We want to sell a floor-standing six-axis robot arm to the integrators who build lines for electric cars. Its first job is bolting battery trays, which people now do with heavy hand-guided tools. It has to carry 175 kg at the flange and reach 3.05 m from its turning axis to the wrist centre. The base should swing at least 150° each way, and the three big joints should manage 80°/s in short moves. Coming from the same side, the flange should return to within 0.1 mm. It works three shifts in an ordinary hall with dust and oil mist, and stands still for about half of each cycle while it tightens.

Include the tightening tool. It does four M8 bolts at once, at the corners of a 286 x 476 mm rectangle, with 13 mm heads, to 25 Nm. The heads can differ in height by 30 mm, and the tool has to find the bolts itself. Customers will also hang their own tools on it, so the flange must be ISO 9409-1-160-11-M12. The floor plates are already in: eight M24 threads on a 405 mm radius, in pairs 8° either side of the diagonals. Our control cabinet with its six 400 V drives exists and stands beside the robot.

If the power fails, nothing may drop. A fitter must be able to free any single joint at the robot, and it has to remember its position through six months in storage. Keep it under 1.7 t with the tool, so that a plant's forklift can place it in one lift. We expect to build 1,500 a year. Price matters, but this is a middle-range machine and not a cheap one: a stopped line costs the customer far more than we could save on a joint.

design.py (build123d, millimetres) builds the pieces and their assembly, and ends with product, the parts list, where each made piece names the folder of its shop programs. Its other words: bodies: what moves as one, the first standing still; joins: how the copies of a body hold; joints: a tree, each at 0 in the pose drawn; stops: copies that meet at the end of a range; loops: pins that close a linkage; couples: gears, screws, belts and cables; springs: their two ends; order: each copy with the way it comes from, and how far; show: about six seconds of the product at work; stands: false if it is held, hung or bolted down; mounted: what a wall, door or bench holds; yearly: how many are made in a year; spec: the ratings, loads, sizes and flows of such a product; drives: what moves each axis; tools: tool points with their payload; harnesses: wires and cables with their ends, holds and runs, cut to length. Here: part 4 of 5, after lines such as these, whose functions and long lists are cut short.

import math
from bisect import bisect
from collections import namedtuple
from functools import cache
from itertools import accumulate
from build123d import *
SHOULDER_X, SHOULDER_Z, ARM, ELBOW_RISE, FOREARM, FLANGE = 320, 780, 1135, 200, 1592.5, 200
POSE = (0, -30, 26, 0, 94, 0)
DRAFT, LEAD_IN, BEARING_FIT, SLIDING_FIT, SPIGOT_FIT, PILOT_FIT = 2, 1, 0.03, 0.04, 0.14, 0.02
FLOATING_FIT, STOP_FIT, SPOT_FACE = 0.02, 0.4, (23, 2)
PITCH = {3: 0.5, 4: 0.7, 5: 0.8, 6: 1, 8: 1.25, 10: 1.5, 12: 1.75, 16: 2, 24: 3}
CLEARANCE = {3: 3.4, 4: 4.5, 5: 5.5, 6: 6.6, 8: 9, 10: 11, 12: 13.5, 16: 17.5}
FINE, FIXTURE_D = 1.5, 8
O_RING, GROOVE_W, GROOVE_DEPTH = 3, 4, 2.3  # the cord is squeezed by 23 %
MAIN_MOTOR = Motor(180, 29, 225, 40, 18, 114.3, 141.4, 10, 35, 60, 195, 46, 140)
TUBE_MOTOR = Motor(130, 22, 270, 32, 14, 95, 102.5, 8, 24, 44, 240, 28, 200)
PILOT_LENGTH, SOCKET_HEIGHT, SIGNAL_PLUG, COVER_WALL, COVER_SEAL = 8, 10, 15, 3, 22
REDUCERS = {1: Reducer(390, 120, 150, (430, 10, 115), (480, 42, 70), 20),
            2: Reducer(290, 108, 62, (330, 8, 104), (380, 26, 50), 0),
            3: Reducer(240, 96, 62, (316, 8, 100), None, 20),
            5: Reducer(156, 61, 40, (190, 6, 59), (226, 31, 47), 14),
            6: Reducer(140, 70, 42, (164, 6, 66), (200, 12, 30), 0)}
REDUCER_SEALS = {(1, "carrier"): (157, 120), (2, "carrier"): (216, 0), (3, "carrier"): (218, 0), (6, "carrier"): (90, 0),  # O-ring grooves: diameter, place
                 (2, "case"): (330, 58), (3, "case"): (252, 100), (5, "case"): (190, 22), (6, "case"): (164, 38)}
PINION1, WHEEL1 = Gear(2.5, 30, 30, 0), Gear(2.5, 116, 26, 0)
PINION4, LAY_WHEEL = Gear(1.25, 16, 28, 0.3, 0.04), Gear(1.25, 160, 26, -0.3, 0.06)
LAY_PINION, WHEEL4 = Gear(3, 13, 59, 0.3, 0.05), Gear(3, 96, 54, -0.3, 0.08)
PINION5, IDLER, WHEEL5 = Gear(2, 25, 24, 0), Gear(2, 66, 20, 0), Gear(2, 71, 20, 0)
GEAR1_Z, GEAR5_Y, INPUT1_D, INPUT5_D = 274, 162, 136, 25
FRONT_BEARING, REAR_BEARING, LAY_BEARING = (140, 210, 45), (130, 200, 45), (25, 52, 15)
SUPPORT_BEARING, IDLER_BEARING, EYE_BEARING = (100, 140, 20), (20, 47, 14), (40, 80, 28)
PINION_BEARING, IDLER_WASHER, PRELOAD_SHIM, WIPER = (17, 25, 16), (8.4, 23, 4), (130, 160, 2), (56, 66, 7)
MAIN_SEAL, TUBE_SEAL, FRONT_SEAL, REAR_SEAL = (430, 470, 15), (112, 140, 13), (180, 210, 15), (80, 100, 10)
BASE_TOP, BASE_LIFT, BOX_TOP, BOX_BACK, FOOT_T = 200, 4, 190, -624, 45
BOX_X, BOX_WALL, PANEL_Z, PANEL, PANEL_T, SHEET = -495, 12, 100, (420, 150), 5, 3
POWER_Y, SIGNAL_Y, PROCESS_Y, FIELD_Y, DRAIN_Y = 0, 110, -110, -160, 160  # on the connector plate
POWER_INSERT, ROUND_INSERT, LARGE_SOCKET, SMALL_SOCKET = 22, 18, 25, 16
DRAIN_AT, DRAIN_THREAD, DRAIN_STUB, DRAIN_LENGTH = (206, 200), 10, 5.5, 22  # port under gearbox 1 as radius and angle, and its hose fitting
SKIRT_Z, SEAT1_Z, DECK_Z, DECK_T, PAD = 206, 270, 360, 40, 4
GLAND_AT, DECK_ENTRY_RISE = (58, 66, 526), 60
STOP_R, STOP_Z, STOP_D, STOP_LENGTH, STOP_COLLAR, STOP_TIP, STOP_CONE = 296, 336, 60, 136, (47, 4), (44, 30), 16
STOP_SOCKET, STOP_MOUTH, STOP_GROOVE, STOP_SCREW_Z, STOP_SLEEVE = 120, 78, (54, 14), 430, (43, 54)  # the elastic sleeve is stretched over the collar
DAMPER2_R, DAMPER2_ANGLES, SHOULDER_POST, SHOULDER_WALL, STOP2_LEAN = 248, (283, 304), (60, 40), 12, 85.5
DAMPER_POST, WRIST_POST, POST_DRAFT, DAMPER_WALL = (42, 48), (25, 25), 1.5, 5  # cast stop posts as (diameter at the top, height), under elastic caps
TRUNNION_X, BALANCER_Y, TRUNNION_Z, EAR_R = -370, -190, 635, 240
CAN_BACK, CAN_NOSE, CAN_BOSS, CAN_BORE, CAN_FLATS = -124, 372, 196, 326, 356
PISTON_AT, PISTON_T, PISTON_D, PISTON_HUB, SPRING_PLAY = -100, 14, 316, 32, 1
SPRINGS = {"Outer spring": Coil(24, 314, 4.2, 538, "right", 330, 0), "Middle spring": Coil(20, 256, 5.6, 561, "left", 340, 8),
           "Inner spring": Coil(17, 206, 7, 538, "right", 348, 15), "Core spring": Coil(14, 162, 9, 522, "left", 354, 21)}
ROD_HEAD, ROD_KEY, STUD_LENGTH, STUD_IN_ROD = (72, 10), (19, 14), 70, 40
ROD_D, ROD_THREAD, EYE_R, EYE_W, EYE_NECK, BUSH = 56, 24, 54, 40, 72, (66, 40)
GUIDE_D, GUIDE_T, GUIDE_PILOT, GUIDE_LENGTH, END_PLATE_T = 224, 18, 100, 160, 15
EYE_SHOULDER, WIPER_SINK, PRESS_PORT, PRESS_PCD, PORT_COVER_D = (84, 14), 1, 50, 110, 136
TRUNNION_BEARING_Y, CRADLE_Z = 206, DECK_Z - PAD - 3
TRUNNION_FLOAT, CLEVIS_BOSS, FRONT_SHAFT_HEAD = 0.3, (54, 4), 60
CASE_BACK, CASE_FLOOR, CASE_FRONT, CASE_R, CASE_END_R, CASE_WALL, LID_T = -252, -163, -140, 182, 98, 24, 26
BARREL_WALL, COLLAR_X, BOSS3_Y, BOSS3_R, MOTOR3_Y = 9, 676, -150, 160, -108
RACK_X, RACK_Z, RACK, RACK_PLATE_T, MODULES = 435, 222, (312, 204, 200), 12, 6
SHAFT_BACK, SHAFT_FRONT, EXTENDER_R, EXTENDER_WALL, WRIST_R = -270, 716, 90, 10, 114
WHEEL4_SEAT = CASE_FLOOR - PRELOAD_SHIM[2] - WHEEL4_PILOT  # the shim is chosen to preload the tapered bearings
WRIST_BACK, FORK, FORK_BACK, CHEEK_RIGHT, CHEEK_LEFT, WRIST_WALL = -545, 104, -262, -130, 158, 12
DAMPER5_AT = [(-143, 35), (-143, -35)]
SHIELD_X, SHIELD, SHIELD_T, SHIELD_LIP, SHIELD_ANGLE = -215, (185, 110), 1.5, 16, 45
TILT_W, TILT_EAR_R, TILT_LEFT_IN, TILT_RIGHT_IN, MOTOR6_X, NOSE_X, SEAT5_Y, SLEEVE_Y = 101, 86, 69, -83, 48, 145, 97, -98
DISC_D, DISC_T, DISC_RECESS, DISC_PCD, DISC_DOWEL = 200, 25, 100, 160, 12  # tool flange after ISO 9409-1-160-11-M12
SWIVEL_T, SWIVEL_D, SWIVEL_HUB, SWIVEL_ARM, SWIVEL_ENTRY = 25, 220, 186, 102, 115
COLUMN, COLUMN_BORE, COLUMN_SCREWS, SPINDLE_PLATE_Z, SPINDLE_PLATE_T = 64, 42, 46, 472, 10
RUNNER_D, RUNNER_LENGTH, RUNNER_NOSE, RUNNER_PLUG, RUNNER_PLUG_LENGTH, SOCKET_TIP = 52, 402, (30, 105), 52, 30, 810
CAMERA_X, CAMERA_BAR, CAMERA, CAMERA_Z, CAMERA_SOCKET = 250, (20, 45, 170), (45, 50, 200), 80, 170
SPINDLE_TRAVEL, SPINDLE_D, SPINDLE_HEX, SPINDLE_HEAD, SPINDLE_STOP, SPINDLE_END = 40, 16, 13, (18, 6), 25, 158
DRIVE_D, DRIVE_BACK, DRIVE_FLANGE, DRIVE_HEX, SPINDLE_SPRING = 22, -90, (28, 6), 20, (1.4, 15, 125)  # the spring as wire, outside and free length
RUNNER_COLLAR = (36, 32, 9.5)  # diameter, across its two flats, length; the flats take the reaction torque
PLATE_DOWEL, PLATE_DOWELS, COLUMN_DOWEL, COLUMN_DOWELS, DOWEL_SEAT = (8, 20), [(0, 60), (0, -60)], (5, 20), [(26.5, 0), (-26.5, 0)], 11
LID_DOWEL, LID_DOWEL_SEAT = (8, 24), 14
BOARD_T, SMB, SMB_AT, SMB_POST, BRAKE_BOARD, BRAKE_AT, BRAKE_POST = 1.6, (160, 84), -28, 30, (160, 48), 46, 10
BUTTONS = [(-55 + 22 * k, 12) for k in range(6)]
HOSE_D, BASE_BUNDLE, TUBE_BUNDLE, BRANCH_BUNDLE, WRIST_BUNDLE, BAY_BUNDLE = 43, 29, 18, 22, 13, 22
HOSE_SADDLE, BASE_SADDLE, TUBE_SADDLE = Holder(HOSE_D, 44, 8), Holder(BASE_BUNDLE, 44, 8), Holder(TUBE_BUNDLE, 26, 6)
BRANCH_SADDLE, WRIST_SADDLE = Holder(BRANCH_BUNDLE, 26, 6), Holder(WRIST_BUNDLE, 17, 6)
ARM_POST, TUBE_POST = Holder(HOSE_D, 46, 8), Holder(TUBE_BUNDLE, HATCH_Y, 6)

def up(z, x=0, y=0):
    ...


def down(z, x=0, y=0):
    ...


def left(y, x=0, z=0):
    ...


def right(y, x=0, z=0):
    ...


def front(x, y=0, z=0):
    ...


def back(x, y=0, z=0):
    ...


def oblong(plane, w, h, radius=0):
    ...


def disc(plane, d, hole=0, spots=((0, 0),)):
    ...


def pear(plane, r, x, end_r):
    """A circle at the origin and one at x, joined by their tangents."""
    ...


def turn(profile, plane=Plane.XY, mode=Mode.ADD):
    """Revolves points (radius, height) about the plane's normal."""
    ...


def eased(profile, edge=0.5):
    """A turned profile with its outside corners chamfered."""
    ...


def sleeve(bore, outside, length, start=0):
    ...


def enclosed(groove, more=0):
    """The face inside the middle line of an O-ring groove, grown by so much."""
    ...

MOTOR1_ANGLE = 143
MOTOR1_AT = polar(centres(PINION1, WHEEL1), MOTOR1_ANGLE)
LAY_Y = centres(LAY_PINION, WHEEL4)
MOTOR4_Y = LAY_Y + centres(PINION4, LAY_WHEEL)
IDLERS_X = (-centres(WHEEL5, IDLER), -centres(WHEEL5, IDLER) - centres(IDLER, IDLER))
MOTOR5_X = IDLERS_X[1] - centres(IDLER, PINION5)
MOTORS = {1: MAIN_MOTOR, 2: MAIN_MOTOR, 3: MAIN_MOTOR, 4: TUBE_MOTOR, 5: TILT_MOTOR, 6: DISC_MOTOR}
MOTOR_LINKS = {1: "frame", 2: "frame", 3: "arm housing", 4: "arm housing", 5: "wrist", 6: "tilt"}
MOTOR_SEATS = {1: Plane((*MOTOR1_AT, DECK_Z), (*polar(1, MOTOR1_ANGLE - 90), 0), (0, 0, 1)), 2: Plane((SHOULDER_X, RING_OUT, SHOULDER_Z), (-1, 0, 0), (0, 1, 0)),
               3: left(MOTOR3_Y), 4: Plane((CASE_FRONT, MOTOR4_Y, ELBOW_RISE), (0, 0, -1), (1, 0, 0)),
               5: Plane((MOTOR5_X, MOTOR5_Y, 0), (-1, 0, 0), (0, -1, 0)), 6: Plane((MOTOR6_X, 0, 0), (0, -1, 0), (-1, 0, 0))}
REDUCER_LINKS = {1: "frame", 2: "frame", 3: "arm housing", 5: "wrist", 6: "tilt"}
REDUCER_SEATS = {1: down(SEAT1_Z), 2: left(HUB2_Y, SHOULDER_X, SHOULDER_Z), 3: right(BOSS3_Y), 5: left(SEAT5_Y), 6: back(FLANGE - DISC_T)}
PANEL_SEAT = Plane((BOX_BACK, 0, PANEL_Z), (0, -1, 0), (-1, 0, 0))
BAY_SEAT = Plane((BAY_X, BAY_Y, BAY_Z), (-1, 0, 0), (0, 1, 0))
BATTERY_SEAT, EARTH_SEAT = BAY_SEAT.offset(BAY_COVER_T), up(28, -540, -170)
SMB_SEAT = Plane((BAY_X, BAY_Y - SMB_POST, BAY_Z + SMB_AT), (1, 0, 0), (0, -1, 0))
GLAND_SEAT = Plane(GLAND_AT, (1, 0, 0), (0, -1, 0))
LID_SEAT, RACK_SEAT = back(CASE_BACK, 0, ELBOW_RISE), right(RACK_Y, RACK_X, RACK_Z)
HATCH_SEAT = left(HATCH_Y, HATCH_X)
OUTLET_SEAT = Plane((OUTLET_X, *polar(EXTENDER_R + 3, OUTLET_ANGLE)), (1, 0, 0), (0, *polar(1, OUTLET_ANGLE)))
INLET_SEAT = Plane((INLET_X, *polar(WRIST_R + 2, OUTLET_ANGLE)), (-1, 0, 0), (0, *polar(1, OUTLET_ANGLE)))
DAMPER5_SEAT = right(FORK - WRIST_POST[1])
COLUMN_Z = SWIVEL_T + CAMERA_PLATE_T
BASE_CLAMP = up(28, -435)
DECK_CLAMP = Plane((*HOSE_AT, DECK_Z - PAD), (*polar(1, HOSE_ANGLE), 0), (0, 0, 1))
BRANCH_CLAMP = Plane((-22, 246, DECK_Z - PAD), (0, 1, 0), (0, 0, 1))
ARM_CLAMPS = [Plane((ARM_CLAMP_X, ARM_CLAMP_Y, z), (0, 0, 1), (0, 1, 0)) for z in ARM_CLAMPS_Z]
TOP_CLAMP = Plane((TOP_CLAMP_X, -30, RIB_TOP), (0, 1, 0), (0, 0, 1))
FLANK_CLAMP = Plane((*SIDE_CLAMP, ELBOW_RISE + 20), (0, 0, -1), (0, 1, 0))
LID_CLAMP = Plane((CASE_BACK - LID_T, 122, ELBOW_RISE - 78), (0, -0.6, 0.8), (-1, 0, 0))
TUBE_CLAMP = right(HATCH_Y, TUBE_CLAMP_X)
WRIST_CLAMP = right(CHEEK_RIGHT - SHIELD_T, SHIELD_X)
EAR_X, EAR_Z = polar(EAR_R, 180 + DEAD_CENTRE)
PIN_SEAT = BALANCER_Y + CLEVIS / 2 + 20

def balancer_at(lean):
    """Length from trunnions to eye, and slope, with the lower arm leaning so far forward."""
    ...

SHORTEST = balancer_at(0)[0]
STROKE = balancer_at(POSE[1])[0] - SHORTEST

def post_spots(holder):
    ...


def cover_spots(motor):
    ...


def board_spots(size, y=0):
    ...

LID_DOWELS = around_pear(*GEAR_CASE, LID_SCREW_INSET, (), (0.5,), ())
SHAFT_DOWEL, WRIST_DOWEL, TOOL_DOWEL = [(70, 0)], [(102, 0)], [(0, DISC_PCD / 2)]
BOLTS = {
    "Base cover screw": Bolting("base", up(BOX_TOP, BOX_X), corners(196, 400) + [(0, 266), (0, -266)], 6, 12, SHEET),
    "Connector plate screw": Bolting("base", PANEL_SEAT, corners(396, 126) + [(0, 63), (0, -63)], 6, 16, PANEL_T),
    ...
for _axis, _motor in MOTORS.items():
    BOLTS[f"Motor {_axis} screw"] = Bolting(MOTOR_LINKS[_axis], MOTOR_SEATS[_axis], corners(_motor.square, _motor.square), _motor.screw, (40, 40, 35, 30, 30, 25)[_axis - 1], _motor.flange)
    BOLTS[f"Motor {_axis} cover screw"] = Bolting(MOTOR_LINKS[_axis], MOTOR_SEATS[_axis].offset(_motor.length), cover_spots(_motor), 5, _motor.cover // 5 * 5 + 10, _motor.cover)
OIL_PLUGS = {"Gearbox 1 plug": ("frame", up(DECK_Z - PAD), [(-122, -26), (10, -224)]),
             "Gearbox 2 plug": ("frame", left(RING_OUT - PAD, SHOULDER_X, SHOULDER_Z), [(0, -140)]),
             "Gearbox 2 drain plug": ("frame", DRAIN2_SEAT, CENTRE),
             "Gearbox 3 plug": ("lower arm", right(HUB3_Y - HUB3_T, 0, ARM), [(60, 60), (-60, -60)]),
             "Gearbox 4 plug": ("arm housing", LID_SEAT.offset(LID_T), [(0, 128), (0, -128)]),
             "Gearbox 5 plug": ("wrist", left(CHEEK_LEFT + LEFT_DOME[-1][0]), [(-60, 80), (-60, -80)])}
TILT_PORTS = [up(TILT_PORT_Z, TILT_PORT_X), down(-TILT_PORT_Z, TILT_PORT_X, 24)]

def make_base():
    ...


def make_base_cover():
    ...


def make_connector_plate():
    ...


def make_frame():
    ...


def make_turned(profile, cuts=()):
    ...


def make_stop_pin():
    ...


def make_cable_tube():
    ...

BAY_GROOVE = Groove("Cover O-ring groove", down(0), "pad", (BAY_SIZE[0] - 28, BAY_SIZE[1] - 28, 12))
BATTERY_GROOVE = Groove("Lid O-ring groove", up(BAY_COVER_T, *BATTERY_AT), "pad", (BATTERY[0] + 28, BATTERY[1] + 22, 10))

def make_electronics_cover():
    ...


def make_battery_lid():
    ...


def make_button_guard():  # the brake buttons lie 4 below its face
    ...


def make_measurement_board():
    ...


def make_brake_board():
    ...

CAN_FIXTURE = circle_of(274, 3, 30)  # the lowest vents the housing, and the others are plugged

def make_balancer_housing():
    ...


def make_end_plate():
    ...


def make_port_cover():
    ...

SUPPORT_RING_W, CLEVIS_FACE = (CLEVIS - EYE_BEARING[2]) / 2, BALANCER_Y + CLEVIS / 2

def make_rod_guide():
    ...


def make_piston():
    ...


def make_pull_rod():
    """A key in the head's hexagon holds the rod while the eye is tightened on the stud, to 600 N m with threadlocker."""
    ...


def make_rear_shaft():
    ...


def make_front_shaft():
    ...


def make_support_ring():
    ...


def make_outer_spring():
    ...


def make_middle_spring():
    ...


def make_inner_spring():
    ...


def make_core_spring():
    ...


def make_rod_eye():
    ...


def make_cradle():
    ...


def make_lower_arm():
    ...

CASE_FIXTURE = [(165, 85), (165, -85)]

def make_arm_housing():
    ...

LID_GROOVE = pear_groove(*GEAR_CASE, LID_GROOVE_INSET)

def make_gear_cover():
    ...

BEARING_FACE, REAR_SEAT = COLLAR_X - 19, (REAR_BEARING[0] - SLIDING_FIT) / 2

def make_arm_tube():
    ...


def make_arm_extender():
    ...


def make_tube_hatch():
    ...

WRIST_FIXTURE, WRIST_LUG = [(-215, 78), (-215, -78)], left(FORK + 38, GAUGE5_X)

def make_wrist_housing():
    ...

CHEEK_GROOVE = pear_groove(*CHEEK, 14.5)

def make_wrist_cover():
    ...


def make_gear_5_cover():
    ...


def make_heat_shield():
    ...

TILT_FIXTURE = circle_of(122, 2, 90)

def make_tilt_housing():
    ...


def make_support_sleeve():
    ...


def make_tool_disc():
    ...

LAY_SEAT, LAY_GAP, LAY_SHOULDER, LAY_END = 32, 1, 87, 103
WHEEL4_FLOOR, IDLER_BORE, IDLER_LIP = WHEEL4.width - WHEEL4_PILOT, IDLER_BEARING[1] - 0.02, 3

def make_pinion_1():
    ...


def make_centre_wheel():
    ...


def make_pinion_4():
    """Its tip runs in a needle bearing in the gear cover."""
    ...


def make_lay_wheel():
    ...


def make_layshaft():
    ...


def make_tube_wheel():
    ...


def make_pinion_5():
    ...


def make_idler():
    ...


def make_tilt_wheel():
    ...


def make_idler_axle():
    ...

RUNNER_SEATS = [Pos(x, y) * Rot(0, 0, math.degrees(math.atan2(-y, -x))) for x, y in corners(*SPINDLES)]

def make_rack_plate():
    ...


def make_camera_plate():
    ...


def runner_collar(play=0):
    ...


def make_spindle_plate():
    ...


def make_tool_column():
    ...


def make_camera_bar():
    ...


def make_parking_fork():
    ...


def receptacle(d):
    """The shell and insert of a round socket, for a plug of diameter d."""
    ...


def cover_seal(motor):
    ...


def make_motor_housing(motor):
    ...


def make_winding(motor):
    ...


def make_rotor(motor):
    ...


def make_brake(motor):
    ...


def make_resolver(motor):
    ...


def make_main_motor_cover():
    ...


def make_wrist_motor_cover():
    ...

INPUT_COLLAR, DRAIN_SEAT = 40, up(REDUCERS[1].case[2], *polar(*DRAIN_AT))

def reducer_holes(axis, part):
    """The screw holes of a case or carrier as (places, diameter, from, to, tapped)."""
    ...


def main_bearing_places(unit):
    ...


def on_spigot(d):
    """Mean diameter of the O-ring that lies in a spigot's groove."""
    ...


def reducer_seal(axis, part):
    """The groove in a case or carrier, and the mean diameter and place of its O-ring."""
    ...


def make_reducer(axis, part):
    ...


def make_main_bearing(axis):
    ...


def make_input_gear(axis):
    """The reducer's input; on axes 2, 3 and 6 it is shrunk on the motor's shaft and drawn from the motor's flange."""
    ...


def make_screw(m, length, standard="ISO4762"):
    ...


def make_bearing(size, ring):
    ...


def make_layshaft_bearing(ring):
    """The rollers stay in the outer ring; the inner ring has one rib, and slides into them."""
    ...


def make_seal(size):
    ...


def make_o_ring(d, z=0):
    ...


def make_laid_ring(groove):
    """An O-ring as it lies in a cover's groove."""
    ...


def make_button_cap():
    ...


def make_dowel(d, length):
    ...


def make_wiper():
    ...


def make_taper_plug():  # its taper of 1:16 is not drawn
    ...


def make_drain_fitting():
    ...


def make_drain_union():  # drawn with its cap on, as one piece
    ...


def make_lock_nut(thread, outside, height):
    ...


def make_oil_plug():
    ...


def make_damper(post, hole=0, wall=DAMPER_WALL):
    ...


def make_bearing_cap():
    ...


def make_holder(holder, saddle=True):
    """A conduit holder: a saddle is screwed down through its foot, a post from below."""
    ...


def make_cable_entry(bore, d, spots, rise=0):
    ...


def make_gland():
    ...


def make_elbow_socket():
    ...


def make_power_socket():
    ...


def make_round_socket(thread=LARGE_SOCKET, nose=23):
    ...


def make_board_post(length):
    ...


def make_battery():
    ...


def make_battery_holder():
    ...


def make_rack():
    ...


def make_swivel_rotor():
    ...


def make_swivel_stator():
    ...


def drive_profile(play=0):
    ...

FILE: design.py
def make_nutrunner():
    r, (nose, reach) = RUNNER_D / 2, RUNNER_NOSE
    with BuildPart() as runner:
        turn([(0, -RUNNER_LENGTH), (r - 3, -RUNNER_LENGTH), (r, 3 - RUNNER_LENGTH), (r, -150), (r - 2, -148), (r - 2, -40), (r - 4, -36), (r - 4, 0), (nose / 2, 0), (nose / 2, 24),
              (nose / 2 - 1.2, 26), (nose / 2 - 1.2, reach), (0, reach)])
        extrude(pear(up(4 - RUNNER_LENGTH), r - 4, RUNNER_PLUG, 18), 30)
        extrude(disc(up(34 - RUNNER_LENGTH, RUNNER_PLUG), 20), 10)
        extrude(runner_collar(), RUNNER_COLLAR[2])
        turn(drive_profile(SLIDING_FIT), mode=Mode.SUBTRACT)
    return runner.part


SPRING_SEATS = (DRIVE_BACK + DRIVE_FLANGE[1], SPINDLE_STOP - SPINDLE_HEAD[1])


def make_drive_sleeve():
    floor, head = SPRING_SEATS
    with BuildPart() as drive:
        turn(drive_profile())
        turn(sleeve(0, SPINDLE_SPRING[1] + 1, head - floor, floor), mode=Mode.SUBTRACT)
        turn(sleeve(0, SPINDLE_HEAD[0] + 2 * SLIDING_FIT, SPINDLE_TRAVEL + SPINDLE_HEAD[1], head - SPINDLE_TRAVEL), mode=Mode.SUBTRACT)
        turn(sleeve(0, SPINDLE_D + 2 * SLIDING_FIT, RUNNER_NOSE[1], SPINDLE_STOP + DRIVE_HEX), mode=Mode.SUBTRACT)
        with BuildSketch(up(SPINDLE_STOP)):
            RegularPolygon(SPINDLE_HEX / 2 + SLIDING_FIT, 6, major_radius=False)
        extrude(amount=DRIVE_HEX, mode=Mode.SUBTRACT)
    return drive.part


def make_spindle_spring():
    (wire, outside, _), (floor, head) = SPINDLE_SPRING, SPRING_SEATS
    return make_turned(sleeve(outside - 2 * wire, outside, head - floor, floor))


def make_runner_spindle():
    shank = SPINDLE_STOP + DRIVE_HEX + SPINDLE_TRAVEL + 1
    with BuildPart() as spindle:
        turn(sleeve(0, *SPINDLE_HEAD, SPRING_SEATS[1]))
        with BuildSketch(up(SPINDLE_STOP)):
            RegularPolygon(SPINDLE_HEX / 2, 6, major_radius=False)
        extrude(amount=shank - SPINDLE_STOP)
        turn(sleeve(0, SPINDLE_D, SPINDLE_END - shank, shank))
    return spindle.part


def make_socket_collar():
    return make_turned([(0, SPINDLE_END), (10, SPINDLE_END), (14, 165), (14, 177), (12, 184), (0, 184)])


def make_socket():
    end = SOCKET_TIP - SPINDLE_PLATE_Z
    with BuildPart() as socket:
        turn([(0, 184), (14, 184), (10.5, end), (0, end)])
        with BuildSketch(up(end)):
            RegularPolygon(6.5, 6, major_radius=False)
        extrude(amount=-12, mode=Mode.SUBTRACT)
    return socket.part


def make_runner_plug():
    return make_turned(eased([(10, 0), (18, 0), (18, RUNNER_PLUG_LENGTH), (0, RUNNER_PLUG_LENGTH), (0, 11), (10, 11)], 1.5))


def make_camera():
    with BuildPart() as camera:
        extrude(oblong(up(0, CAMERA[0] / 2), *CAMERA[:2], 5), CAMERA[2])
        turn([(0, 0), (17, 0), (17, 14), (14, 14), (14, 10), (0, 10)], up(CAMERA[2], CAMERA[0] / 2))
        turn(receptacle(15), back(0, 0, CAMERA_SOCKET))
        extrude(disc(back(0, 0, 150 - CAMERA_Z), 5, spots=BOLTS["Camera screw left"].spots), -13, mode=Mode.SUBTRACT)
    return camera.part


# Where each link stands
FRAME = Rot(0, 0, POSE[0])
LOWER = FRAME * Pos(SHOULDER_X, 0, SHOULDER_Z) * Rot(0, POSE[1], 0)
HOUSING = LOWER * Pos(0, 0, ARM) * Rot(0, POSE[2], 0)
TUBE = HOUSING * Pos(0, 0, ELBOW_RISE) * Rot(POSE[3], 0, 0)
WRIST = TUBE * Pos(FOREARM, 0, 0)
TILT = WRIST * Rot(0, POSE[4], 0)
NOSE = TILT * front(FLANGE).location
TOOL = NOSE * Rot(0, 0, POSE[5])
CRADLE = FRAME * Pos(TRUNNION_X, BALANCER_Y, TRUNNION_Z)
CAN = CRADLE * Rot(0, -balancer_at(POSE[1])[1], 0)
PULL = CAN * Pos(STROKE, 0, 0)
LINKS = {"base": Pos(), "frame": FRAME, "lower arm": LOWER, "arm housing": HOUSING, "forearm": TUBE, "wrist": WRIST, "tilt": TILT, "tool": TOOL, "balancer": CAN}


def on(link, plane, turned=0):
    return link * plane.location * Rot(0, 0, turned)


MOTOR = {axis: on(LINKS[MOTOR_LINKS[axis]], seat) for axis, seat in MOTOR_SEATS.items()}
GEARBOX = {axis: on(LINKS[REDUCER_LINKS[axis]], seat) for axis, seat in REDUCER_SEATS.items()}
CASE = {axis: place * Rot(0, 0, POSE[axis - 1] * (axis in (1, 3))) for axis, place in GEARBOX.items()}
CARRIER = {axis: place * Rot(0, 0, POSE[axis - 1] * {2: 1, 5: 1, 6: -1}.get(axis, 0)) for axis, place in GEARBOX.items()}
LAYSHAFT = on(HOUSING, back(CASE_FLOOR, LAY_Y, ELBOW_RISE))
LAY_BEARINGS = [on(LAYSHAFT, floor) for floor in (up(-LAY_BEARING[2]), down(CASE_FLOOR - CASE_BACK + LAY_BEARING[2]))]
IDLERS = [on(WRIST, left(CHEEK_LEFT, x)) for x in IDLERS_X]
TRUNNIONS = [on(CAN, side) for side in (left(0), right(0))]
EYE = on(PULL, right(0, SHORTEST))
PIVOTS = [*(place * Pos(0, 0, TRUNNION_BEARING_Y) for place in TRUNNIONS), EYE * Pos(0, 0, -EYE_BEARING[2] / 2)]
RUNNERS = [TOOL * Pos(0, 0, SPINDLE_PLATE_Z) * seat for seat in RUNNER_SEATS]
CAMERAS = [TOOL * Rot(0, 0, angle) * Pos(CAMERA_X, 0, 0) for angle in (0, 180)]
RUNNER_PLUGS = [place * Pos(RUNNER_PLUG, 0, 34 - RUNNER_LENGTH) for place in RUNNERS]
HOSE_CLAMPS = [on(FRAME, DECK_CLAMP), on(HOUSING, TOP_CLAMP), on(HOUSING, FLANK_CLAMP)]
PANEL_SOCKETS = {name: PANEL_SEAT.location * Pos(-y, 0, PANEL_T) for name, y in (("signal", SIGNAL_Y), ("process", PROCESS_Y), ("field", FIELD_Y), ("drain", DRAIN_Y))}


def under(name):
    """The places on the tapped face under a set of screws."""
    bolting = BOLTS[name]
    return at_spots(on(LINKS[bolting.link], bolting.plane), bolting.spots)


def screws(name):
    bolting = BOLTS[name]
    return [place * Pos(0, 0, bolting.grip) * make_screw(bolting.m, bolting.length, bolting.standard) for place in under(name)]


def spread(piece, places):
    return [place * piece for place in places]


def at_spots(place, spots, z=0):
    return [place * Pos(x, y, z) for x, y in spots]


def main_bearings(axis):
    return spread(make_main_bearing(axis), [GEARBOX[axis] * Pos(0, 0, z) for z in main_bearing_places(REDUCERS[axis])])


# Fixture holes that would pass a seal by: casting, body, and the places of their plugs
STOPPED_HOLES = [("Arm housing", "arm housing", at_spots(on(HOUSING, front(CASE_FRONT - PAD, 0, ELBOW_RISE)), CASE_FIXTURE, -9)),
                 *(("Wrist housing", "forearm", at_spots(on(WRIST, cheek), WRIST_FIXTURE, -9)) for cheek in (right(FORK), left(-FORK))),
                 ("Tilt housing", "tilt", at_spots(on(TILT, front(MOTOR6_X + 24)), TILT_FIXTURE, -9)),
                 ("Balancer housing", "balancer", at_spots(on(CAN, front(CAN_NOSE)), CAN_FIXTURE[:2], -15))]

if __name__ == "__main__":
    mains = [MOTOR[axis] for axis in (1, 2, 3)]
    ends = [MOTOR[axis] * Pos(0, 0, size.length) for axis, size in MOTORS.items()]
    assembly = Compound(children=[
        Pos() * make_base(),  # Base-1
        Pos(BOX_X, 0, BOX_TOP) * make_base_cover(),  # Base cover-1
        PANEL_SEAT.location * make_connector_plate(),  # Connector plate-1
        PANEL_SEAT.location * Pos(-POWER_Y, 0, PANEL_T) * make_power_socket(),  # Power socket-1
        PANEL_SOCKETS["signal"] * make_round_socket(),  # Round socket-1
        PANEL_SOCKETS["process"] * make_round_socket(),  # Process socket-1
        PANEL_SOCKETS["field"] * make_round_socket(SMALL_SOCKET, 12),  # Field bus socket-1
        PANEL_SOCKETS["drain"] * make_drain_union(),  # Drain union-1
        on(CASE[1], DRAIN_SEAT) * make_drain_fitting(),  # Drain fitting-1
        *spread(make_lock_nut(LARGE_SOCKET, 36, 5), [PANEL_SOCKETS[name] * Pos(0, 0, -PANEL_T - 5) for name in ("signal", "process")]),  # Socket nut
        *spread(make_lock_nut(SMALL_SOCKET, 24, 5), [PANEL_SOCKETS[name] * Pos(0, 0, -PANEL_T - 5) for name in ("field", "drain")]),  # Small socket nut
        BASE_CLAMP.location * make_holder(BASE_SADDLE),  # Base clamp-1
        FRAME * make_frame(),  # Frame-1
        FRAME * Pos(STOP_R, 0, STOP_Z - STOP_LENGTH) * make_stop_pin(),  # Stop pin-1
        FRAME * Pos(STOP_R, 0, STOP_Z - STOP_LENGTH) * make_turned(eased(sleeve(*STOP_SLEEVE, STOP_TIP[1] - STOP_COLLAR[1], STOP_COLLAR[1]), 1)),  # Stop sleeve-1
        FRAME * Pos(0, 0, SEAT1_Z - REDUCERS[1].length) * make_cable_tube(),  # Cable tube-1
        FRAME * Pos(0, 0, 260 - MAIN_SEAL[2]) * make_seal(MAIN_SEAL),  # Main seal-1
        on(FRAME, down(332 + TUBE_SEAL[2])) * make_seal(TUBE_SEAL),  # Cable tube seal-1
        on(FRAME, up(GEAR1_Z), MOTOR1_ANGLE) * make_centre_wheel(),  # Centre wheel-1
        on(FRAME, up(GEAR1_Z - 1, *MOTOR1_AT), MOTOR1_ANGLE + 180 / PINION1.teeth) * make_pinion_1(),  # Pinion 1-1
        FRAME * Pos(0, 0, DECK_Z - PAD) * make_cable_entry(BASE_BUNDLE, 136, BOLTS["Deck entry screw"].spots, DECK_ENTRY_RISE),  # Deck entry-1
        *spread(make_holder(HOSE_SADDLE), HOSE_CLAMPS),  # Hose clamp
        on(FRAME, BRANCH_CLAMP) * make_holder(BRANCH_SADDLE),  # Branch clamp-1
        on(FRAME, GLAND_SEAT) * make_gland(),  # Gland-1
        on(FRAME, BAY_SEAT) * make_electronics_cover(),  # Electronics cover-1
        on(FRAME, BAY_SEAT) * make_laid_ring(BAY_GROOVE),  # Electronics O ring-1
        on(FRAME, BAY_SEAT) * make_laid_ring(BATTERY_GROOVE),  # Battery O ring-1
        *spread(make_button_cap(), at_spots(on(FRAME, BATTERY_SEAT) * Pos(0, BRAKE_AT), BUTTONS)),  # Button cap
        on(FRAME, BATTERY_SEAT) * make_battery_lid(),  # Battery lid-1
        on(FRAME, BATTERY_SEAT) * make_button_guard(),  # Button guard-1
        on(FRAME, BATTERY_SEAT) * make_battery(),  # Battery-1
        on(FRAME, BATTERY_SEAT) * make_battery_holder(),  # Battery holder-1
        *spread(make_board_post(SMB_POST), at_spots(on(FRAME, BAY_SEAT), board_spots(SMB, SMB_AT))),  # Long board post
        *spread(make_board_post(BRAKE_POST), at_spots(on(FRAME, BAY_SEAT), board_spots(BRAKE_BOARD, BRAKE_AT))),  # Short board post
        on(FRAME, SMB_SEAT) * make_measurement_board(),  # Measurement board-1
        on(FRAME, BAY_SEAT) * Pos(0, BRAKE_AT, -BRAKE_POST - BOARD_T) * make_brake_board(),  # Brake board-1
        *spread(make_damper(SHOULDER_POST, CLEARANCE[8], SHOULDER_WALL), under("Shoulder damper screw")),  # Shoulder damper
        *spread(make_damper(DAMPER_POST, CLEARANCE[8]), under("Elbow damper screw")),  # Damper
        CRADLE * make_cradle(),  # Cradle-1
        CAN * make_balancer_housing(),  # Balancer housing-1
        on(CAN, back(CAN_BACK)) * make_end_plate(),  # End plate-1
        on(CAN, back(CAN_BACK - END_PLATE_T)) * make_port_cover(),  # Port cover-1
        on(CAN, front(CAN_NOSE)) * make_rod_guide(),  # Rod guide-1
        *spread(make_turned(eased(sleeve(ROD_D, BUSH[0] + 0.04, BUSH[1]))), [on(CAN, front(CAN_NOSE + x)) for x in (GUIDE_T - WIPER_SINK - WIPER[2] - BUSH[1], -GUIDE_LENGTH)]),  # Guide bush
        on(CAN, front(CAN_NOSE + GUIDE_T - WIPER_SINK - WIPER[2])) * make_wiper(),  # Rod wiper-1
        on(PULL, front(PISTON_AT)) * make_pull_rod(),  # Pull rod-1
        on(PULL, front(PISTON_AT)) * make_piston(),  # Piston-1
        on(CAN, back(SPRINGS["Outer spring"].seat)) * make_outer_spring(),  # Outer spring-1
        on(CAN, back(SPRINGS["Middle spring"].seat)) * make_middle_spring(),  # Middle spring-1
        on(CAN, back(SPRINGS["Inner spring"].seat)) * make_inner_spring(),  # Inner spring-1
        on(CAN, back(SPRINGS["Core spring"].seat)) * make_core_spring(),  # Core spring-1
        on(PULL, front(SHORTEST - EYE_NECK - STUD_IN_ROD)) * make_turned(eased(sleeve(0, ROD_THREAD, STUD_LENGTH), 1.5)),  # Rod stud-1
        EYE * make_rod_eye(),  # Rod eye-1
        *spread(make_bearing(EYE_BEARING, "outer"), PIVOTS),  # Pivot bearing outer
        *spread(make_bearing(EYE_BEARING, "inner"), PIVOTS),  # Pivot bearing inner
        *spread(make_rear_shaft(), [place * Pos(0, 0, CAN_BOSS - 10) for place in TRUNNIONS]),  # Rear shaft
        *spread(make_bearing_cap(), [place * Pos(0, 0, EYE_BEARING[2] + TRUNNION_FLOAT) for place in PIVOTS[:2]]),  # Bearing cap
        on(LOWER, right(PIN_SEAT, EAR_X, EAR_Z)) * make_front_shaft(),  # Front shaft-1
        PIVOTS[2] * Pos(0, 0, -SUPPORT_RING_W) * make_support_ring(),  # Support ring-1
        LOWER * make_lower_arm(),  # Lower arm-1
        *spread(make_holder(ARM_POST, False), [on(LOWER, seat) for seat in ARM_CLAMPS]),  # Arm clamp
        HOUSING * make_arm_housing(),  # Arm housing-1
        on(HOUSING, LID_SEAT) * make_gear_cover(),  # Gear cover-1
        on(HOUSING, LID_SEAT) * make_laid_ring(LID_GROOVE),  # Gear cover O ring-1
        *spread(make_dowel(*LID_DOWEL), at_spots(on(HOUSING, LID_SEAT), LID_DOWELS, -LID_DOWEL_SEAT)),  # Cover dowel
        on(HOUSING, LID_SEAT.offset(LID_T)) * make_cable_entry(TUBE_BUNDLE, 132, BOLTS["Rear entry screw"].spots),  # Rear entry-1
        on(HOUSING, LID_CLAMP) * make_holder(TUBE_SADDLE),  # Cover clamp-1
        on(HOUSING, front(CASE_BACK + 2, MOTOR4_Y, ELBOW_RISE), 180 / PINION4.teeth) * make_pinion_4(),  # Pinion 4-1
        on(HOUSING, back(CASE_BACK, MOTOR4_Y, ELBOW_RISE)) * make_turned(eased(sleeve(PINION_BEARING[0] + SLIDING_FIT, *PINION_BEARING[1:]))),  # Pinion bearing-1
        LAYSHAFT * Pos(0, 0, LAY_GAP) * make_layshaft(),  # Layshaft-1
        LAYSHAFT * Pos(0, 0, LAY_GAP + LAY_PINION.width) * make_lay_wheel(),  # Lay wheel-1
        *spread(make_layshaft_bearing("outer"), LAY_BEARINGS),  # Layshaft bearing outer
        *spread(make_layshaft_bearing("inner"), LAY_BEARINGS),  # Layshaft bearing inner
        on(HOUSING, RACK_SEAT) * make_rack_plate(),  # Rack plate-1
        on(HOUSING, RACK_SEAT.offset(RACK_PLATE_T)) * make_rack(),  # Tool rack-1
        on(TUBE, front(0)) * make_arm_tube(),  # Arm tube-1
        on(TUBE, front(WHEEL4_SEAT - WHEEL4_FLOOR)) * make_tube_wheel(),  # Tube wheel-1
        on(TUBE, back(CASE_FLOOR)) * make_turned(sleeve(PRELOAD_SHIM[0] + 0.2, *PRELOAD_SHIM[1:])),  # Preload shim-1
        on(TUBE, back(BEARING_FACE)) * make_bearing(FRONT_BEARING, "outer"),  # Front bearing outer-1
        on(TUBE, back(BEARING_FACE)) * make_bearing(FRONT_BEARING, "inner"),  # Front bearing inner-1
        on(TUBE, front(CASE_FLOOR)) * make_bearing(REAR_BEARING, "outer"),  # Rear bearing outer-1
        on(TUBE, front(CASE_FLOOR)) * make_bearing(REAR_BEARING, "inner"),  # Rear bearing inner-1
        on(TUBE, back(COLLAR_X)) * make_seal(FRONT_SEAL),  # Front seal-1
        on(TUBE, front(CASE_BACK - 12)) * make_seal(REAR_SEAL),  # Rear seal-1
        TUBE * make_arm_extender(),  # Arm extender-1
        *spread(make_dowel(10, 24), [*at_spots(on(TUBE, front(SHAFT_FRONT)), SHAFT_DOWEL, -14), *at_spots(on(WRIST, back(WRIST_BACK)), WRIST_DOWEL, -14)]),  # Flange dowel
        on(TUBE, HATCH_SEAT) * make_tube_hatch(),  # Tube hatch-1
        on(TUBE, TUBE_CLAMP) * make_holder(TUBE_POST, False),  # Tube clamp-1
        *spread(make_elbow_socket(), [on(TUBE, OUTLET_SEAT), on(WRIST, INLET_SEAT)]),  # Elbow socket
        WRIST * make_wrist_housing(),  # Wrist housing-1
        on(WRIST, right(CHEEK_RIGHT)) * make_wrist_cover(),  # Wrist cover-1
        on(WRIST, left(CHEEK_LEFT)) * make_gear_5_cover(),  # Gear 5 cover-1
        *spread(make_laid_ring(CHEEK_GROOVE), [on(WRIST, right(CHEEK_RIGHT)), on(WRIST, left(CHEEK_LEFT))]),  # Cheek O ring
        on(WRIST, right(CHEEK_RIGHT, SHIELD_X)) * make_heat_shield(),  # Heat shield-1
        on(WRIST, WRIST_CLAMP) * make_holder(WRIST_SADDLE),  # Wrist clamp-1
        on(WRIST, left(GEAR5_Y - 2, MOTOR5_X)) * make_pinion_5(),  # Pinion 5-1
        *spread(make_idler(), [on(WRIST, left(GEAR5_Y, x), 180 * k / IDLER.teeth) for k, x in enumerate(IDLERS_X)]),  # Idler
        *spread(make_idler_axle(), IDLERS),  # Idler axle
        *spread(make_bearing(IDLER_BEARING, "outer"), [place * Pos(0, 0, 7) for place in IDLERS]),  # Idler bearing outer
        *spread(make_bearing(IDLER_BEARING, "inner"), [place * Pos(0, 0, 7) for place in IDLERS]),  # Idler bearing inner
        *spread(make_turned(sleeve(*IDLER_WASHER)), [place * Pos(0, 0, 7 + IDLER_BEARING[2]) for place in IDLERS]),  # Idler washer
        on(WRIST, left(GEAR5_Y)) * make_tilt_wheel(),  # Tilt wheel-1
        on(WRIST, left(CHEEK_RIGHT)) * make_bearing(SUPPORT_BEARING, "outer"),  # Support bearing outer-1
        on(WRIST, left(CHEEK_RIGHT)) * make_bearing(SUPPORT_BEARING, "inner"),  # Support bearing inner-1
        *spread(make_damper(WRIST_POST), at_spots(on(WRIST, DAMPER5_SEAT), DAMPER5_AT)),  # Wrist damper
        TILT * make_tilt_housing(),  # Tilt housing-1
        on(TILT, right(SLEEVE_Y)) * make_support_sleeve(),  # Support sleeve-1
        TOOL * make_tool_disc(),  # Tool disc-1
        *spread(make_motor_housing(MAIN_MOTOR), mains),  # Main motor
        *spread(make_winding(MAIN_MOTOR), mains),  # Main stator
        *spread(make_rotor(MAIN_MOTOR), mains),  # Main rotor
        *spread(make_brake(MAIN_MOTOR), mains),  # Main brake
        *spread(make_resolver(MAIN_MOTOR), mains),  # Main resolver
        *spread(make_o_ring(on_spigot(MAIN_MOTOR.pilot), -PILOT_LENGTH / 2), mains),  # Main motor O ring
        *spread(make_o_ring(cover_seal(MAIN_MOTOR), O_RING / 2 - GROOVE_DEPTH), ends[:3]),  # Main motor cover O ring
        *spread(make_main_motor_cover(), ends[:3]),  # Main motor cover
        MOTOR[4] * make_motor_housing(MOTORS[4]),  # Motor 4-1
        MOTOR[4] * make_winding(MOTORS[4]),  # Stator 4-1
        MOTOR[4] * make_rotor(MOTORS[4]),  # Rotor 4-1
        MOTOR[4] * make_brake(MOTORS[4]),  # Brake 4-1
        MOTOR[4] * make_resolver(MOTORS[4]),  # Resolver 4-1
        MOTOR[5] * make_motor_housing(MOTORS[5]),  # Motor 5-1
        MOTOR[5] * make_winding(MOTORS[5]),  # Stator 5-1
        MOTOR[5] * make_rotor(MOTORS[5]),  # Rotor 5-1
        MOTOR[5] * make_brake(MOTORS[5]),  # Brake 5-1
        MOTOR[5] * make_resolver(MOTORS[5]),  # Resolver 5-1
        MOTOR[6] * make_motor_housing(MOTORS[6]),  # Motor 6-1
        MOTOR[6] * make_winding(MOTORS[6]),  # Stator 6-1
        MOTOR[6] * make_rotor(MOTORS[6]),  # Rotor 6-1
        MOTOR[6] * make_brake(MOTORS[6]),  # Brake 6-1
        MOTOR[6] * make_resolver(MOTORS[6]),  # Resolver 6-1
        *spread(make_o_ring(on_spigot(TUBE_MOTOR.pilot), -PILOT_LENGTH / 2), [MOTOR[axis] for axis in (4, 5, 6)]),  # Wrist motor O ring
        *spread(make_o_ring(cover_seal(TUBE_MOTOR), O_RING / 2 - GROOVE_DEPTH), ends[3:]),  # Wrist motor cover O ring
        *spread(make_wrist_motor_cover(), ends[3:]),  # Wrist motor cover
        CASE[1] * make_reducer(1, "case"),  # Gearbox 1 case-1
        CARRIER[1] * make_reducer(1, "carrier"),  # Gearbox 1 carrier-1
        *main_bearings(1),  # Gearbox 1 bearing
        GEARBOX[1] * make_input_gear(1),  # Gearbox 1 input-1
        GEARBOX[1] * make_o_ring(*reducer_seal(1, "carrier")[1:]),  # Gearbox 1 carrier O ring-1
        CASE[2] * make_reducer(2, "case"),  # Gearbox 2 case-1
        CARRIER[2] * make_reducer(2, "carrier"),  # Gearbox 2 carrier-1
        *main_bearings(2),  # Gearbox 2 bearing
        MOTOR[2] * make_input_gear(2),  # Gearbox 2 input-1
        GEARBOX[2] * make_o_ring(*reducer_seal(2, "case")[1:]),  # Gearbox 2 case O ring-1
        GEARBOX[2] * make_o_ring(*reducer_seal(2, "carrier")[1:]),  # Gearbox 2 carrier O ring-1
        CASE[3] * make_reducer(3, "case"),  # Gearbox 3 case-1
        CARRIER[3] * make_reducer(3, "carrier"),  # Gearbox 3 carrier-1
        *main_bearings(3),  # Gearbox 3 bearing
        MOTOR[3] * make_input_gear(3),  # Gearbox 3 input-1
        GEARBOX[3] * make_o_ring(*reducer_seal(3, "case")[1:]),  # Gearbox 3 case O ring-1
        GEARBOX[3] * make_o_ring(*reducer_seal(3, "carrier")[1:]),  # Gearbox 3 carrier O ring-1

        CASE[5] * make_reducer(5, "case"),  # Gearbox 5 case-1
        CARRIER[5] * make_reducer(5, "carrier"),  # Gearbox 5 carrier-1
        *main_bearings(5),  # Gearbox 5 bearing
        GEARBOX[5] * make_input_gear(5),  # Gearbox 5 input-1
        GEARBOX[5] * make_o_ring(*reducer_seal(5, "case")[1:]),  # Gearbox 5 case O ring-1
        CASE[6] * make_reducer(6, "case"),  # Gearbox 6 case-1
        CARRIER[6] * make_reducer(6, "carrier"),  # Gearbox 6 carrier-1
        *main_bearings(6),  # Gearbox 6 bearing
        MOTOR[6] * make_input_gear(6),  # Gearbox 6 input-1
        GEARBOX[6] * make_o_ring(*reducer_seal(6, "case")[1:]),  # Gearbox 6 case O ring-1
        GEARBOX[6] * make_o_ring(*reducer_seal(6, "carrier")[1:]),  # Gearbox 6 carrier O ring-1
        *spread(make_oil_plug(), [place for link, plane, spots in OIL_PLUGS.values() for place in at_spots(on(LINKS[link], plane), spots, -SPOT_FACE[1])]),  # Oil plug
        *spread(make_taper_plug(), [on(TILT, port) for port in TILT_PORTS]),  # Taper plug
        *spread(make_dowel(FIXTURE_D + 0.08, 8), [place for *_, places in STOPPED_HOLES for place in places]),  # Sealing plug
        NOSE * make_swivel_stator(),  # Swivel stator-1
        TOOL * make_swivel_rotor(),  # Swivel rotor-1
        TOOL * Pos(*TOOL_DOWEL[0], -14) * make_dowel(DISC_DOWEL, 26),  # Tool dowel-1
        TOOL * Pos(0, 0, SWIVEL_T) * make_camera_plate(),  # Camera plate-1
        *spread(make_dowel(*PLATE_DOWEL), at_spots(on(TOOL, down(SWIVEL_T)), PLATE_DOWELS, -DOWEL_SEAT)),  # Plate dowel
        *spread(make_dowel(*COLUMN_DOWEL), [place for face in (down(COLUMN_Z), up(SPINDLE_PLATE_Z)) for place in at_spots(on(TOOL, face), COLUMN_DOWELS, -DOWEL_SEAT)]),  # Column dowel
        TOOL * Pos(0, 0, COLUMN_Z) * make_tool_column(),  # Tool column-1
        TOOL * Pos(0, COLUMN / 2, COLUMN_Z + 60) * make_parking_fork(),  # Parking fork-1
        TOOL * Pos(0, 0, SPINDLE_PLATE_Z) * make_spindle_plate(),  # Spindle plate-1
        *spread(make_camera_bar(), [place * Pos(0, 0, COLUMN_Z) for place in CAMERAS]),  # Camera bar
        *spread(make_camera(), [place * Pos(CAMERA_BAR[0] / 2, 0, CAMERA_Z) for place in CAMERAS]),  # Camera
        *spread(make_nutrunner(), RUNNERS),  # Nutrunner
        *spread(make_drive_sleeve(), RUNNERS),  # Drive sleeve
        *spread(make_spindle_spring(), RUNNERS),  # Spindle spring
        *spread(make_runner_spindle(), RUNNERS),  # Spindle
        *spread(make_socket_collar(), RUNNERS),  # Socket collar
        *spread(make_socket(), RUNNERS),  # Socket
        *spread(make_lock_nut(RUNNER_NOSE[0], 45, 7), [place * Pos(0, 0, SPINDLE_PLATE_T) for place in RUNNERS]),  # Nutrunner nut
        *spread(make_runner_plug(), RUNNER_PLUGS),  # Nutrunner plug
        *screws("Base cover screw"),  # Base cover screw
        *screws("Connector plate screw"),  # Connector plate screw
        *screws("Power socket screw"),  # Power socket screw
        *screws("Earth screw"),  # Earth screw
        *screws("Base clamp screw"),  # Base clamp screw
        *screws("Gearbox 1 case screw"),  # Gearbox 1 case screw
        *screws("Gearbox 1 carrier screw"),  # Gearbox 1 carrier screw
        *screws("Cable tube screw"),  # Cable tube screw
        *screws("Stop pin screw"),  # Stop pin screw
        *screws("Deck entry screw"),  # Deck entry screw
        *screws("Deck clamp screw"),  # Deck clamp screw
        *screws("Branch clamp screw"),  # Branch clamp screw
        *screws("Gearbox 2 case screw"),  # Gearbox 2 case screw
        *screws("Cradle screw"),  # Cradle screw
        *screws("Shoulder damper screw"),  # Shoulder damper screw
        *screws("Electronics cover screw"),  # Electronics cover screw
        *screws("Board post screw"),  # Board post screw
        *screws("Measurement board screw"),  # Measurement board screw
        *screws("Brake board screw"),  # Brake board screw
        *screws("Battery lid screw"),  # Battery lid screw
        *screws("Battery screw"),  # Battery screw
        *screws("Button guard screw"),  # Button guard screw
        *screws("Trunnion screw left"),  # Trunnion screw left
        *screws("Trunnion screw right"),  # Trunnion screw right
        *screws("Guide screw"),  # Guide screw
        *screws("End plate screw"),  # End plate screw
        *screws("Port cover screw"),  # Port cover screw
        *screws("Front shaft screw"),  # Front shaft screw
        *screws("Gearbox 2 carrier screw"),  # Gearbox 2 carrier screw
        *screws("Gearbox 3 case screw"),  # Gearbox 3 case screw
        *screws("Lower clamp screw"),  # Lower clamp screw
        *screws("Upper clamp screw"),  # Upper clamp screw
        *screws("Gearbox 3 carrier screw"),  # Gearbox 3 carrier screw
        *screws("Elbow damper screw"),  # Elbow damper screw
        *screws("Gear cover screw"),  # Gear cover screw
        *screws("Rear entry screw"),  # Rear entry screw
        *screws("Cover clamp screw"),  # Cover clamp screw
        *screws("Top clamp screw"),  # Top clamp screw
        *screws("Flank clamp screw"),  # Flank clamp screw
        *screws("Rack plate screw"),  # Rack plate screw
        *screws("Rack screw"),  # Rack screw
        *screws("Tube wheel screw"),  # Tube wheel screw
        *screws("Extender screw"),  # Extender screw
        *screws("Hatch screw"),  # Hatch screw
        *screws("Tube clamp screw"),  # Tube clamp screw
        *screws("Wrist screw"),  # Wrist screw
        *screws("Gearbox 5 case screw"),  # Gearbox 5 case screw
        *screws("Idler screw"),  # Idler screw
        *screws("Wrist cover screw"),  # Wrist cover screw
        *screws("Gear 5 cover screw"),  # Gear 5 cover screw
        *screws("Wrist clamp screw"),  # Wrist clamp screw
        *screws("Gearbox 5 carrier screw"),  # Gearbox 5 carrier screw
        *screws("Support sleeve screw"),  # Support sleeve screw
        *screws("Gearbox 6 case screw"),  # Gearbox 6 case screw
        *screws("Swivel arm screw"),  # Swivel arm screw
        *screws("Gearbox 6 carrier screw"),  # Gearbox 6 carrier screw
        *screws("Tool screw"),  # Tool screw
        *screws("Column head screw"),  # Column head screw
        *screws("Column foot screw"),  # Column foot screw
        *screws("Camera bar screw"),  # Camera bar screw
        *screws("Camera screw left"),  # Camera screw left
        *screws("Camera screw right"),  # Camera screw right
        *screws("Parking fork screw"),  # Parking fork screw
        *screws("Motor 1 screw"),  # Motor 1 screw
        *screws("Motor 1 cover screw"),  # Motor 1 cover screw
        *screws("Motor 2 screw"),  # Motor 2 screw
        *screws("Motor 2 cover screw"),  # Motor 2 cover screw
        *screws("Motor 3 screw"),  # Motor 3 screw
        *screws("Motor 3 cover screw"),  # Motor 3 cover screw
        *screws("Motor 4 screw"),  # Motor 4 screw
        *screws("Motor 4 cover screw"),  # Motor 4 cover screw
        *screws("Motor 5 screw"),  # Motor 5 screw
        *screws("Motor 5 cover screw"),  # Motor 5 cover screw
        *screws("Motor 6 screw"),  # Motor 6 screw
        *screws("Motor 6 cover screw"),  # Motor 6 cover screw
    ])


def point(place, x=0, y=0, z=0):
    return [round(v, 3) for v in (place * Pos(x, y, z)).position]


def way(place, x=0, y=0, z=0):
    return [round(v, 7) for v in ((place * Pos(x, y, z)).position - place.position).normalized()]


def copies(name, count):
    return [f"{name}-{k + 1}" for k in range(count)]


def firsts(*names):
    return [f"{name}-1" for name in names]


def motor_part(axis, part):
    return f"Main {part}-{axis}" if axis < 4 else f"{part.capitalize()} {axis}-1"


def motor_fitting(axis, part):
    return f"Main motor {part}-{axis}" if axis < 4 else f"Wrist motor {part}-{axis - 3}"


def motor_fixed(axis):
    return [motor_part(axis, part) for part in ("motor", "stator", "brake", "resolver")]


def gearbox_case(axis):
    return [f"Gearbox {axis} case-1", *copies(f"Gearbox {axis} bearing", 2)]


PLUGS = [(name, link, plane) for name, (link, plane, spots) in OIL_PLUGS.items() for _ in spots]
PAINT, BLACK, STEEL = "#cbc7c0 paint", "black plastic", "steel"
IRON, GEAR_STEEL, SHAFT_STEEL = "ductile iron", "case-hardening steel 16MnCr5", "alloy steel 42CrMo4"
MADE = [
    (IRON, PAINT, ("Base", "Frame", "Lower arm", "Arm housing", "Arm tube", "Arm extender", "Wrist housing", "Tilt housing", "Balancer housing", "Cradle", "Rod guide", "Rod eye")),
    (IRON, "cast iron", ("Piston", "Cable tube")),
    ("aluminium A356", PAINT, ("Gear cover", "Wrist cover", "Gear 5 cover")),
    ("aluminium A380", PAINT, ("Main motor cover", "Wrist motor cover")),
    (GEAR_STEEL, STEEL, ("Pinion 1", "Centre wheel", "Pinion 4", "Lay wheel", "Layshaft", "Tube wheel", "Pinion 5", "Idler", "Tilt wheel")),
    (SHAFT_STEEL, STEEL, ("Rear shaft", "Front shaft", "Support sleeve", "Idler axle", "Support ring")),
    (SHAFT_STEEL, "chrome", ("Pull rod", "Tool disc")),
    (SHAFT_STEEL, PAINT, ("Stop pin",)),
    ("spring steel", "blackened steel", SPRINGS),
    ("mild steel S235", PAINT, ("End plate", "Port cover", "Connector plate", "Tube hatch")),
    ("mild steel S235", "#a3a19c paint", ("Base cover",)),
    ("stainless steel 304", "stainless steel", ("Heat shield",)),
    ("aluminium 5052-H32", PAINT, ("Electronics cover", "Battery lid", "Button guard")),
    ("aluminium 6061-T6", "#38393b paint", ("Camera plate", "Spindle plate", "Rack plate")),
    ("aluminium 6061-T6", "#1c1c1e paint", ("Tool column", "Camera bar")),
    ("aluminium 6061-T6", "aluminium", ("Parking fork",)),
    ("FR4", "green", ("Measurement board", "Brake board"))]
pieces = {name: {"folder": name.lower().replace(" ", "_"), "material": material, "finish": finish} for material, finish, names in MADE for name in names}


def thread(d, pitch, start, end, male=False):
    return {"male": male, "d": d, "pitch": pitch, "from": list(start), "to": list(end)}


def buy(name, article, grams, finish=STEEL, material="steel", threads=()):
    pieces[name] = {"bought": article, "finish": finish, "material": material, "grams": round(grams), **({"threads": list(threads)} if threads else {})}


for _name, _bolting in BOLTS.items():
    pieces[_name] = {"bought": f"{_bolting.standard} M{_bolting.m}x{_bolting.length}", "finish": "blackened steel" if _name.startswith("Gearbox") else "zinc steel"}
pieces.update({"Cover dowel": {"bought": "ISO2338 8x24"}, "Flange dowel": {"bought": "ISO2338 10x24"}, "Tool dowel": {"bought": "ISO2338 12x26"}})
pieces.update({name: {"bought": "ISO2338 {}x{}".format(*size)} for name, size in (("Plate dowel", PLATE_DOWEL), ("Column dowel", COLUMN_DOWEL))})

# Motors of these frames and lengths as (kW, rated N m, peak N m, kg). Power and rated torque are means over a cycle; top speed, 4,000 rpm, is for seconds
RATINGS = {**dict.fromkeys((1, 2, 3), (5.5, 35, 88, 27)), 4: (4.5, 20, 45, 16), 5: (2, 9.5, 30, 10), 6: (1.5, 7, 22, 9)}
# Windings in N m an ampere: at top speed none makes more than 365 V against the drives' 400
WINDINGS = {**dict.fromkeys((1, 2, 3), 1.5), 4: 2.85, 5: 1.8, 6: 1.7}
# Reducers as (ratio, N m for a full life at a mean of 5 rpm, N m while speeding up, kg); at a steady 15 rpm they bear 72 % of the first
REDUCTIONS = {1: (62, 5000, 9000, 92), 2: (265, 8300, 15000, 66), 3: (257, 6800, 12250, 56), 5: (58, 1700, 3060, 13), 6: (111, 1090, 1960, 9)}
for _axis in (1, 4, 5, 6):
    _motor, (_kw, _torque, _, _kg) = MOTORS[_axis], RATINGS[_axis]
    _article = f"AC servo motor {_kw} kW {_torque} Nm 400 V {_torque / WINDINGS[_axis]:.1f} A with 24 V brake, resolver and thermistor, 630 V power socket and separate signal socket"
    _threads = [thread(5, PITCH[5], (*spot, _motor.length), (*spot, _motor.length - 14)) for spot in cover_spots(_motor)]
    for _part, _share, _finish in (("motor", 0.25, PAINT), ("stator", 0.38, "copper"), ("rotor", 0.23, STEEL), ("brake", 0.12, "blackened steel"), ("resolver", 0.02, "zinc steel")):
        buy(motor_part(_axis, _part).rpartition("-")[0], _article, 1000 * _kg * _share, _finish, threads=_threads * (_part == "motor"))
for _axis, (_ratio, _torque, _peak, _kg) in REDUCTIONS.items():
    _article = f"{'hollow ' * (_axis == 1)}cycloidal reducer {_ratio}:1, {_torque} Nm at 5 rpm, {_peak} Nm peak, 1 arcmin, oil filled"
    for _part, _share, _finish in (("case", 0.36, PAINT), ("carrier", 0.55, STEEL)):
        buy(f"Gearbox {_axis} {_part}", _article, 1000 * _kg * _share, _finish,
            threads=[thread(d, PITCH[d], (*spot, start), (*spot, end)) for spots, d, start, end, cut in reducer_holes(_axis, _part) if cut for spot in spots]
            + [thread(DRAIN_THREAD, 1, DRAIN_SEAT.origin, DRAIN_SEAT.offset(-2 * DRAIN_STUB).origin)] * ((_axis, _part) == (1, "case")))
    buy(f"Gearbox {_axis} bearing", _article, REDUCERS[_axis].carrier * REDUCERS[_axis].length / 24)
    buy(f"Gearbox {_axis} input", _article, 30 * _kg)
for _name, _article, _grams in (("Front", "tapered roller bearing 32028 X, 140x210x45", 5200), ("Rear", "tapered roller bearing 32026 X, 130x200x45", 4900),
                                ("Layshaft", "cylindrical roller bearing NJ 205 C3, 25x52x15", 140), ("Support", "sealed ball bearing 61920-2RS C3, 100x140x20", 830),
                                ("Idler", "ball bearing 6204 C3, 20x47x14", 110), ("Pivot", "sealed spherical roller bearing BS2-2208-2RS, 40x80x28", 570)):
    buy(f"{_name} bearing outer", _article, 0.65 * _grams)
    buy(f"{_name} bearing inner", _article, 0.35 * _grams)
for _name, _size in (("Main seal", MAIN_SEAL), ("Cable tube seal", TUBE_SEAL), ("Front seal", FRONT_SEAL), ("Rear seal", REAR_SEAL)):
    buy(_name, "radial shaft seal {}x{}x{} FKM".format(*_size), _size[0], "black rubber", "rubber FKM")
O_RINGS = {"Main motor": on_spigot(MAIN_MOTOR.pilot), "Wrist motor": on_spigot(TUBE_MOTOR.pilot), "Main motor cover": cover_seal(MAIN_MOTOR), "Wrist motor cover": cover_seal(TUBE_MOTOR),
           **{f"Gearbox {axis} {part}": reducer_seal(axis, part)[1] for axis, part in REDUCER_SEALS},
           **{name: enclosed(groove).wire().length / math.pi for name, groove in (("Electronics", BAY_GROOVE), ("Battery", BATTERY_GROOVE), ("Gear cover", LID_GROOVE), ("Cheek", CHEEK_GROOVE))}}
for _name, _d in O_RINGS.items():
    buy(f"{_name} O ring", f"O-ring {int(_d - O_RING)} x {O_RING} NBR", _d / 35, "black rubber", "rubber NBR")
# Clamps, entries and the gland open to take the finished harness; each is drawn shut, as one piece
for _name, _holder in (("Base clamp", BASE_SADDLE), ("Hose clamp", HOSE_SADDLE), ("Branch clamp", BRANCH_SADDLE), ("Cover clamp", TUBE_SADDLE), ("Wrist clamp", WRIST_SADDLE)):
    buy(_name, f"hinged cable clamp {_holder.bore} mm", 3 * _holder.bore, BLACK, "PA6-GF30")
for _name, _holder in (("Arm clamp", ARM_POST), ("Tube clamp", TUBE_POST)):
    buy(_name, f"hinged metal cable clamp {_holder.bore} mm on a post", 180, "aluminium", "aluminium",
        [thread(_holder.screw, PITCH[_holder.screw], (*spot, 0), (*spot, 16)) for spot in post_spots(_holder)])
buy("Deck entry", f"split cable entry dome with strain relief, {BASE_BUNDLE} mm", 230, BLACK, "PA6-GF30")
buy("Rear entry", f"split cable entry flange with strain relief, {TUBE_BUNDLE} mm", 160, BLACK, "PA6-GF30")
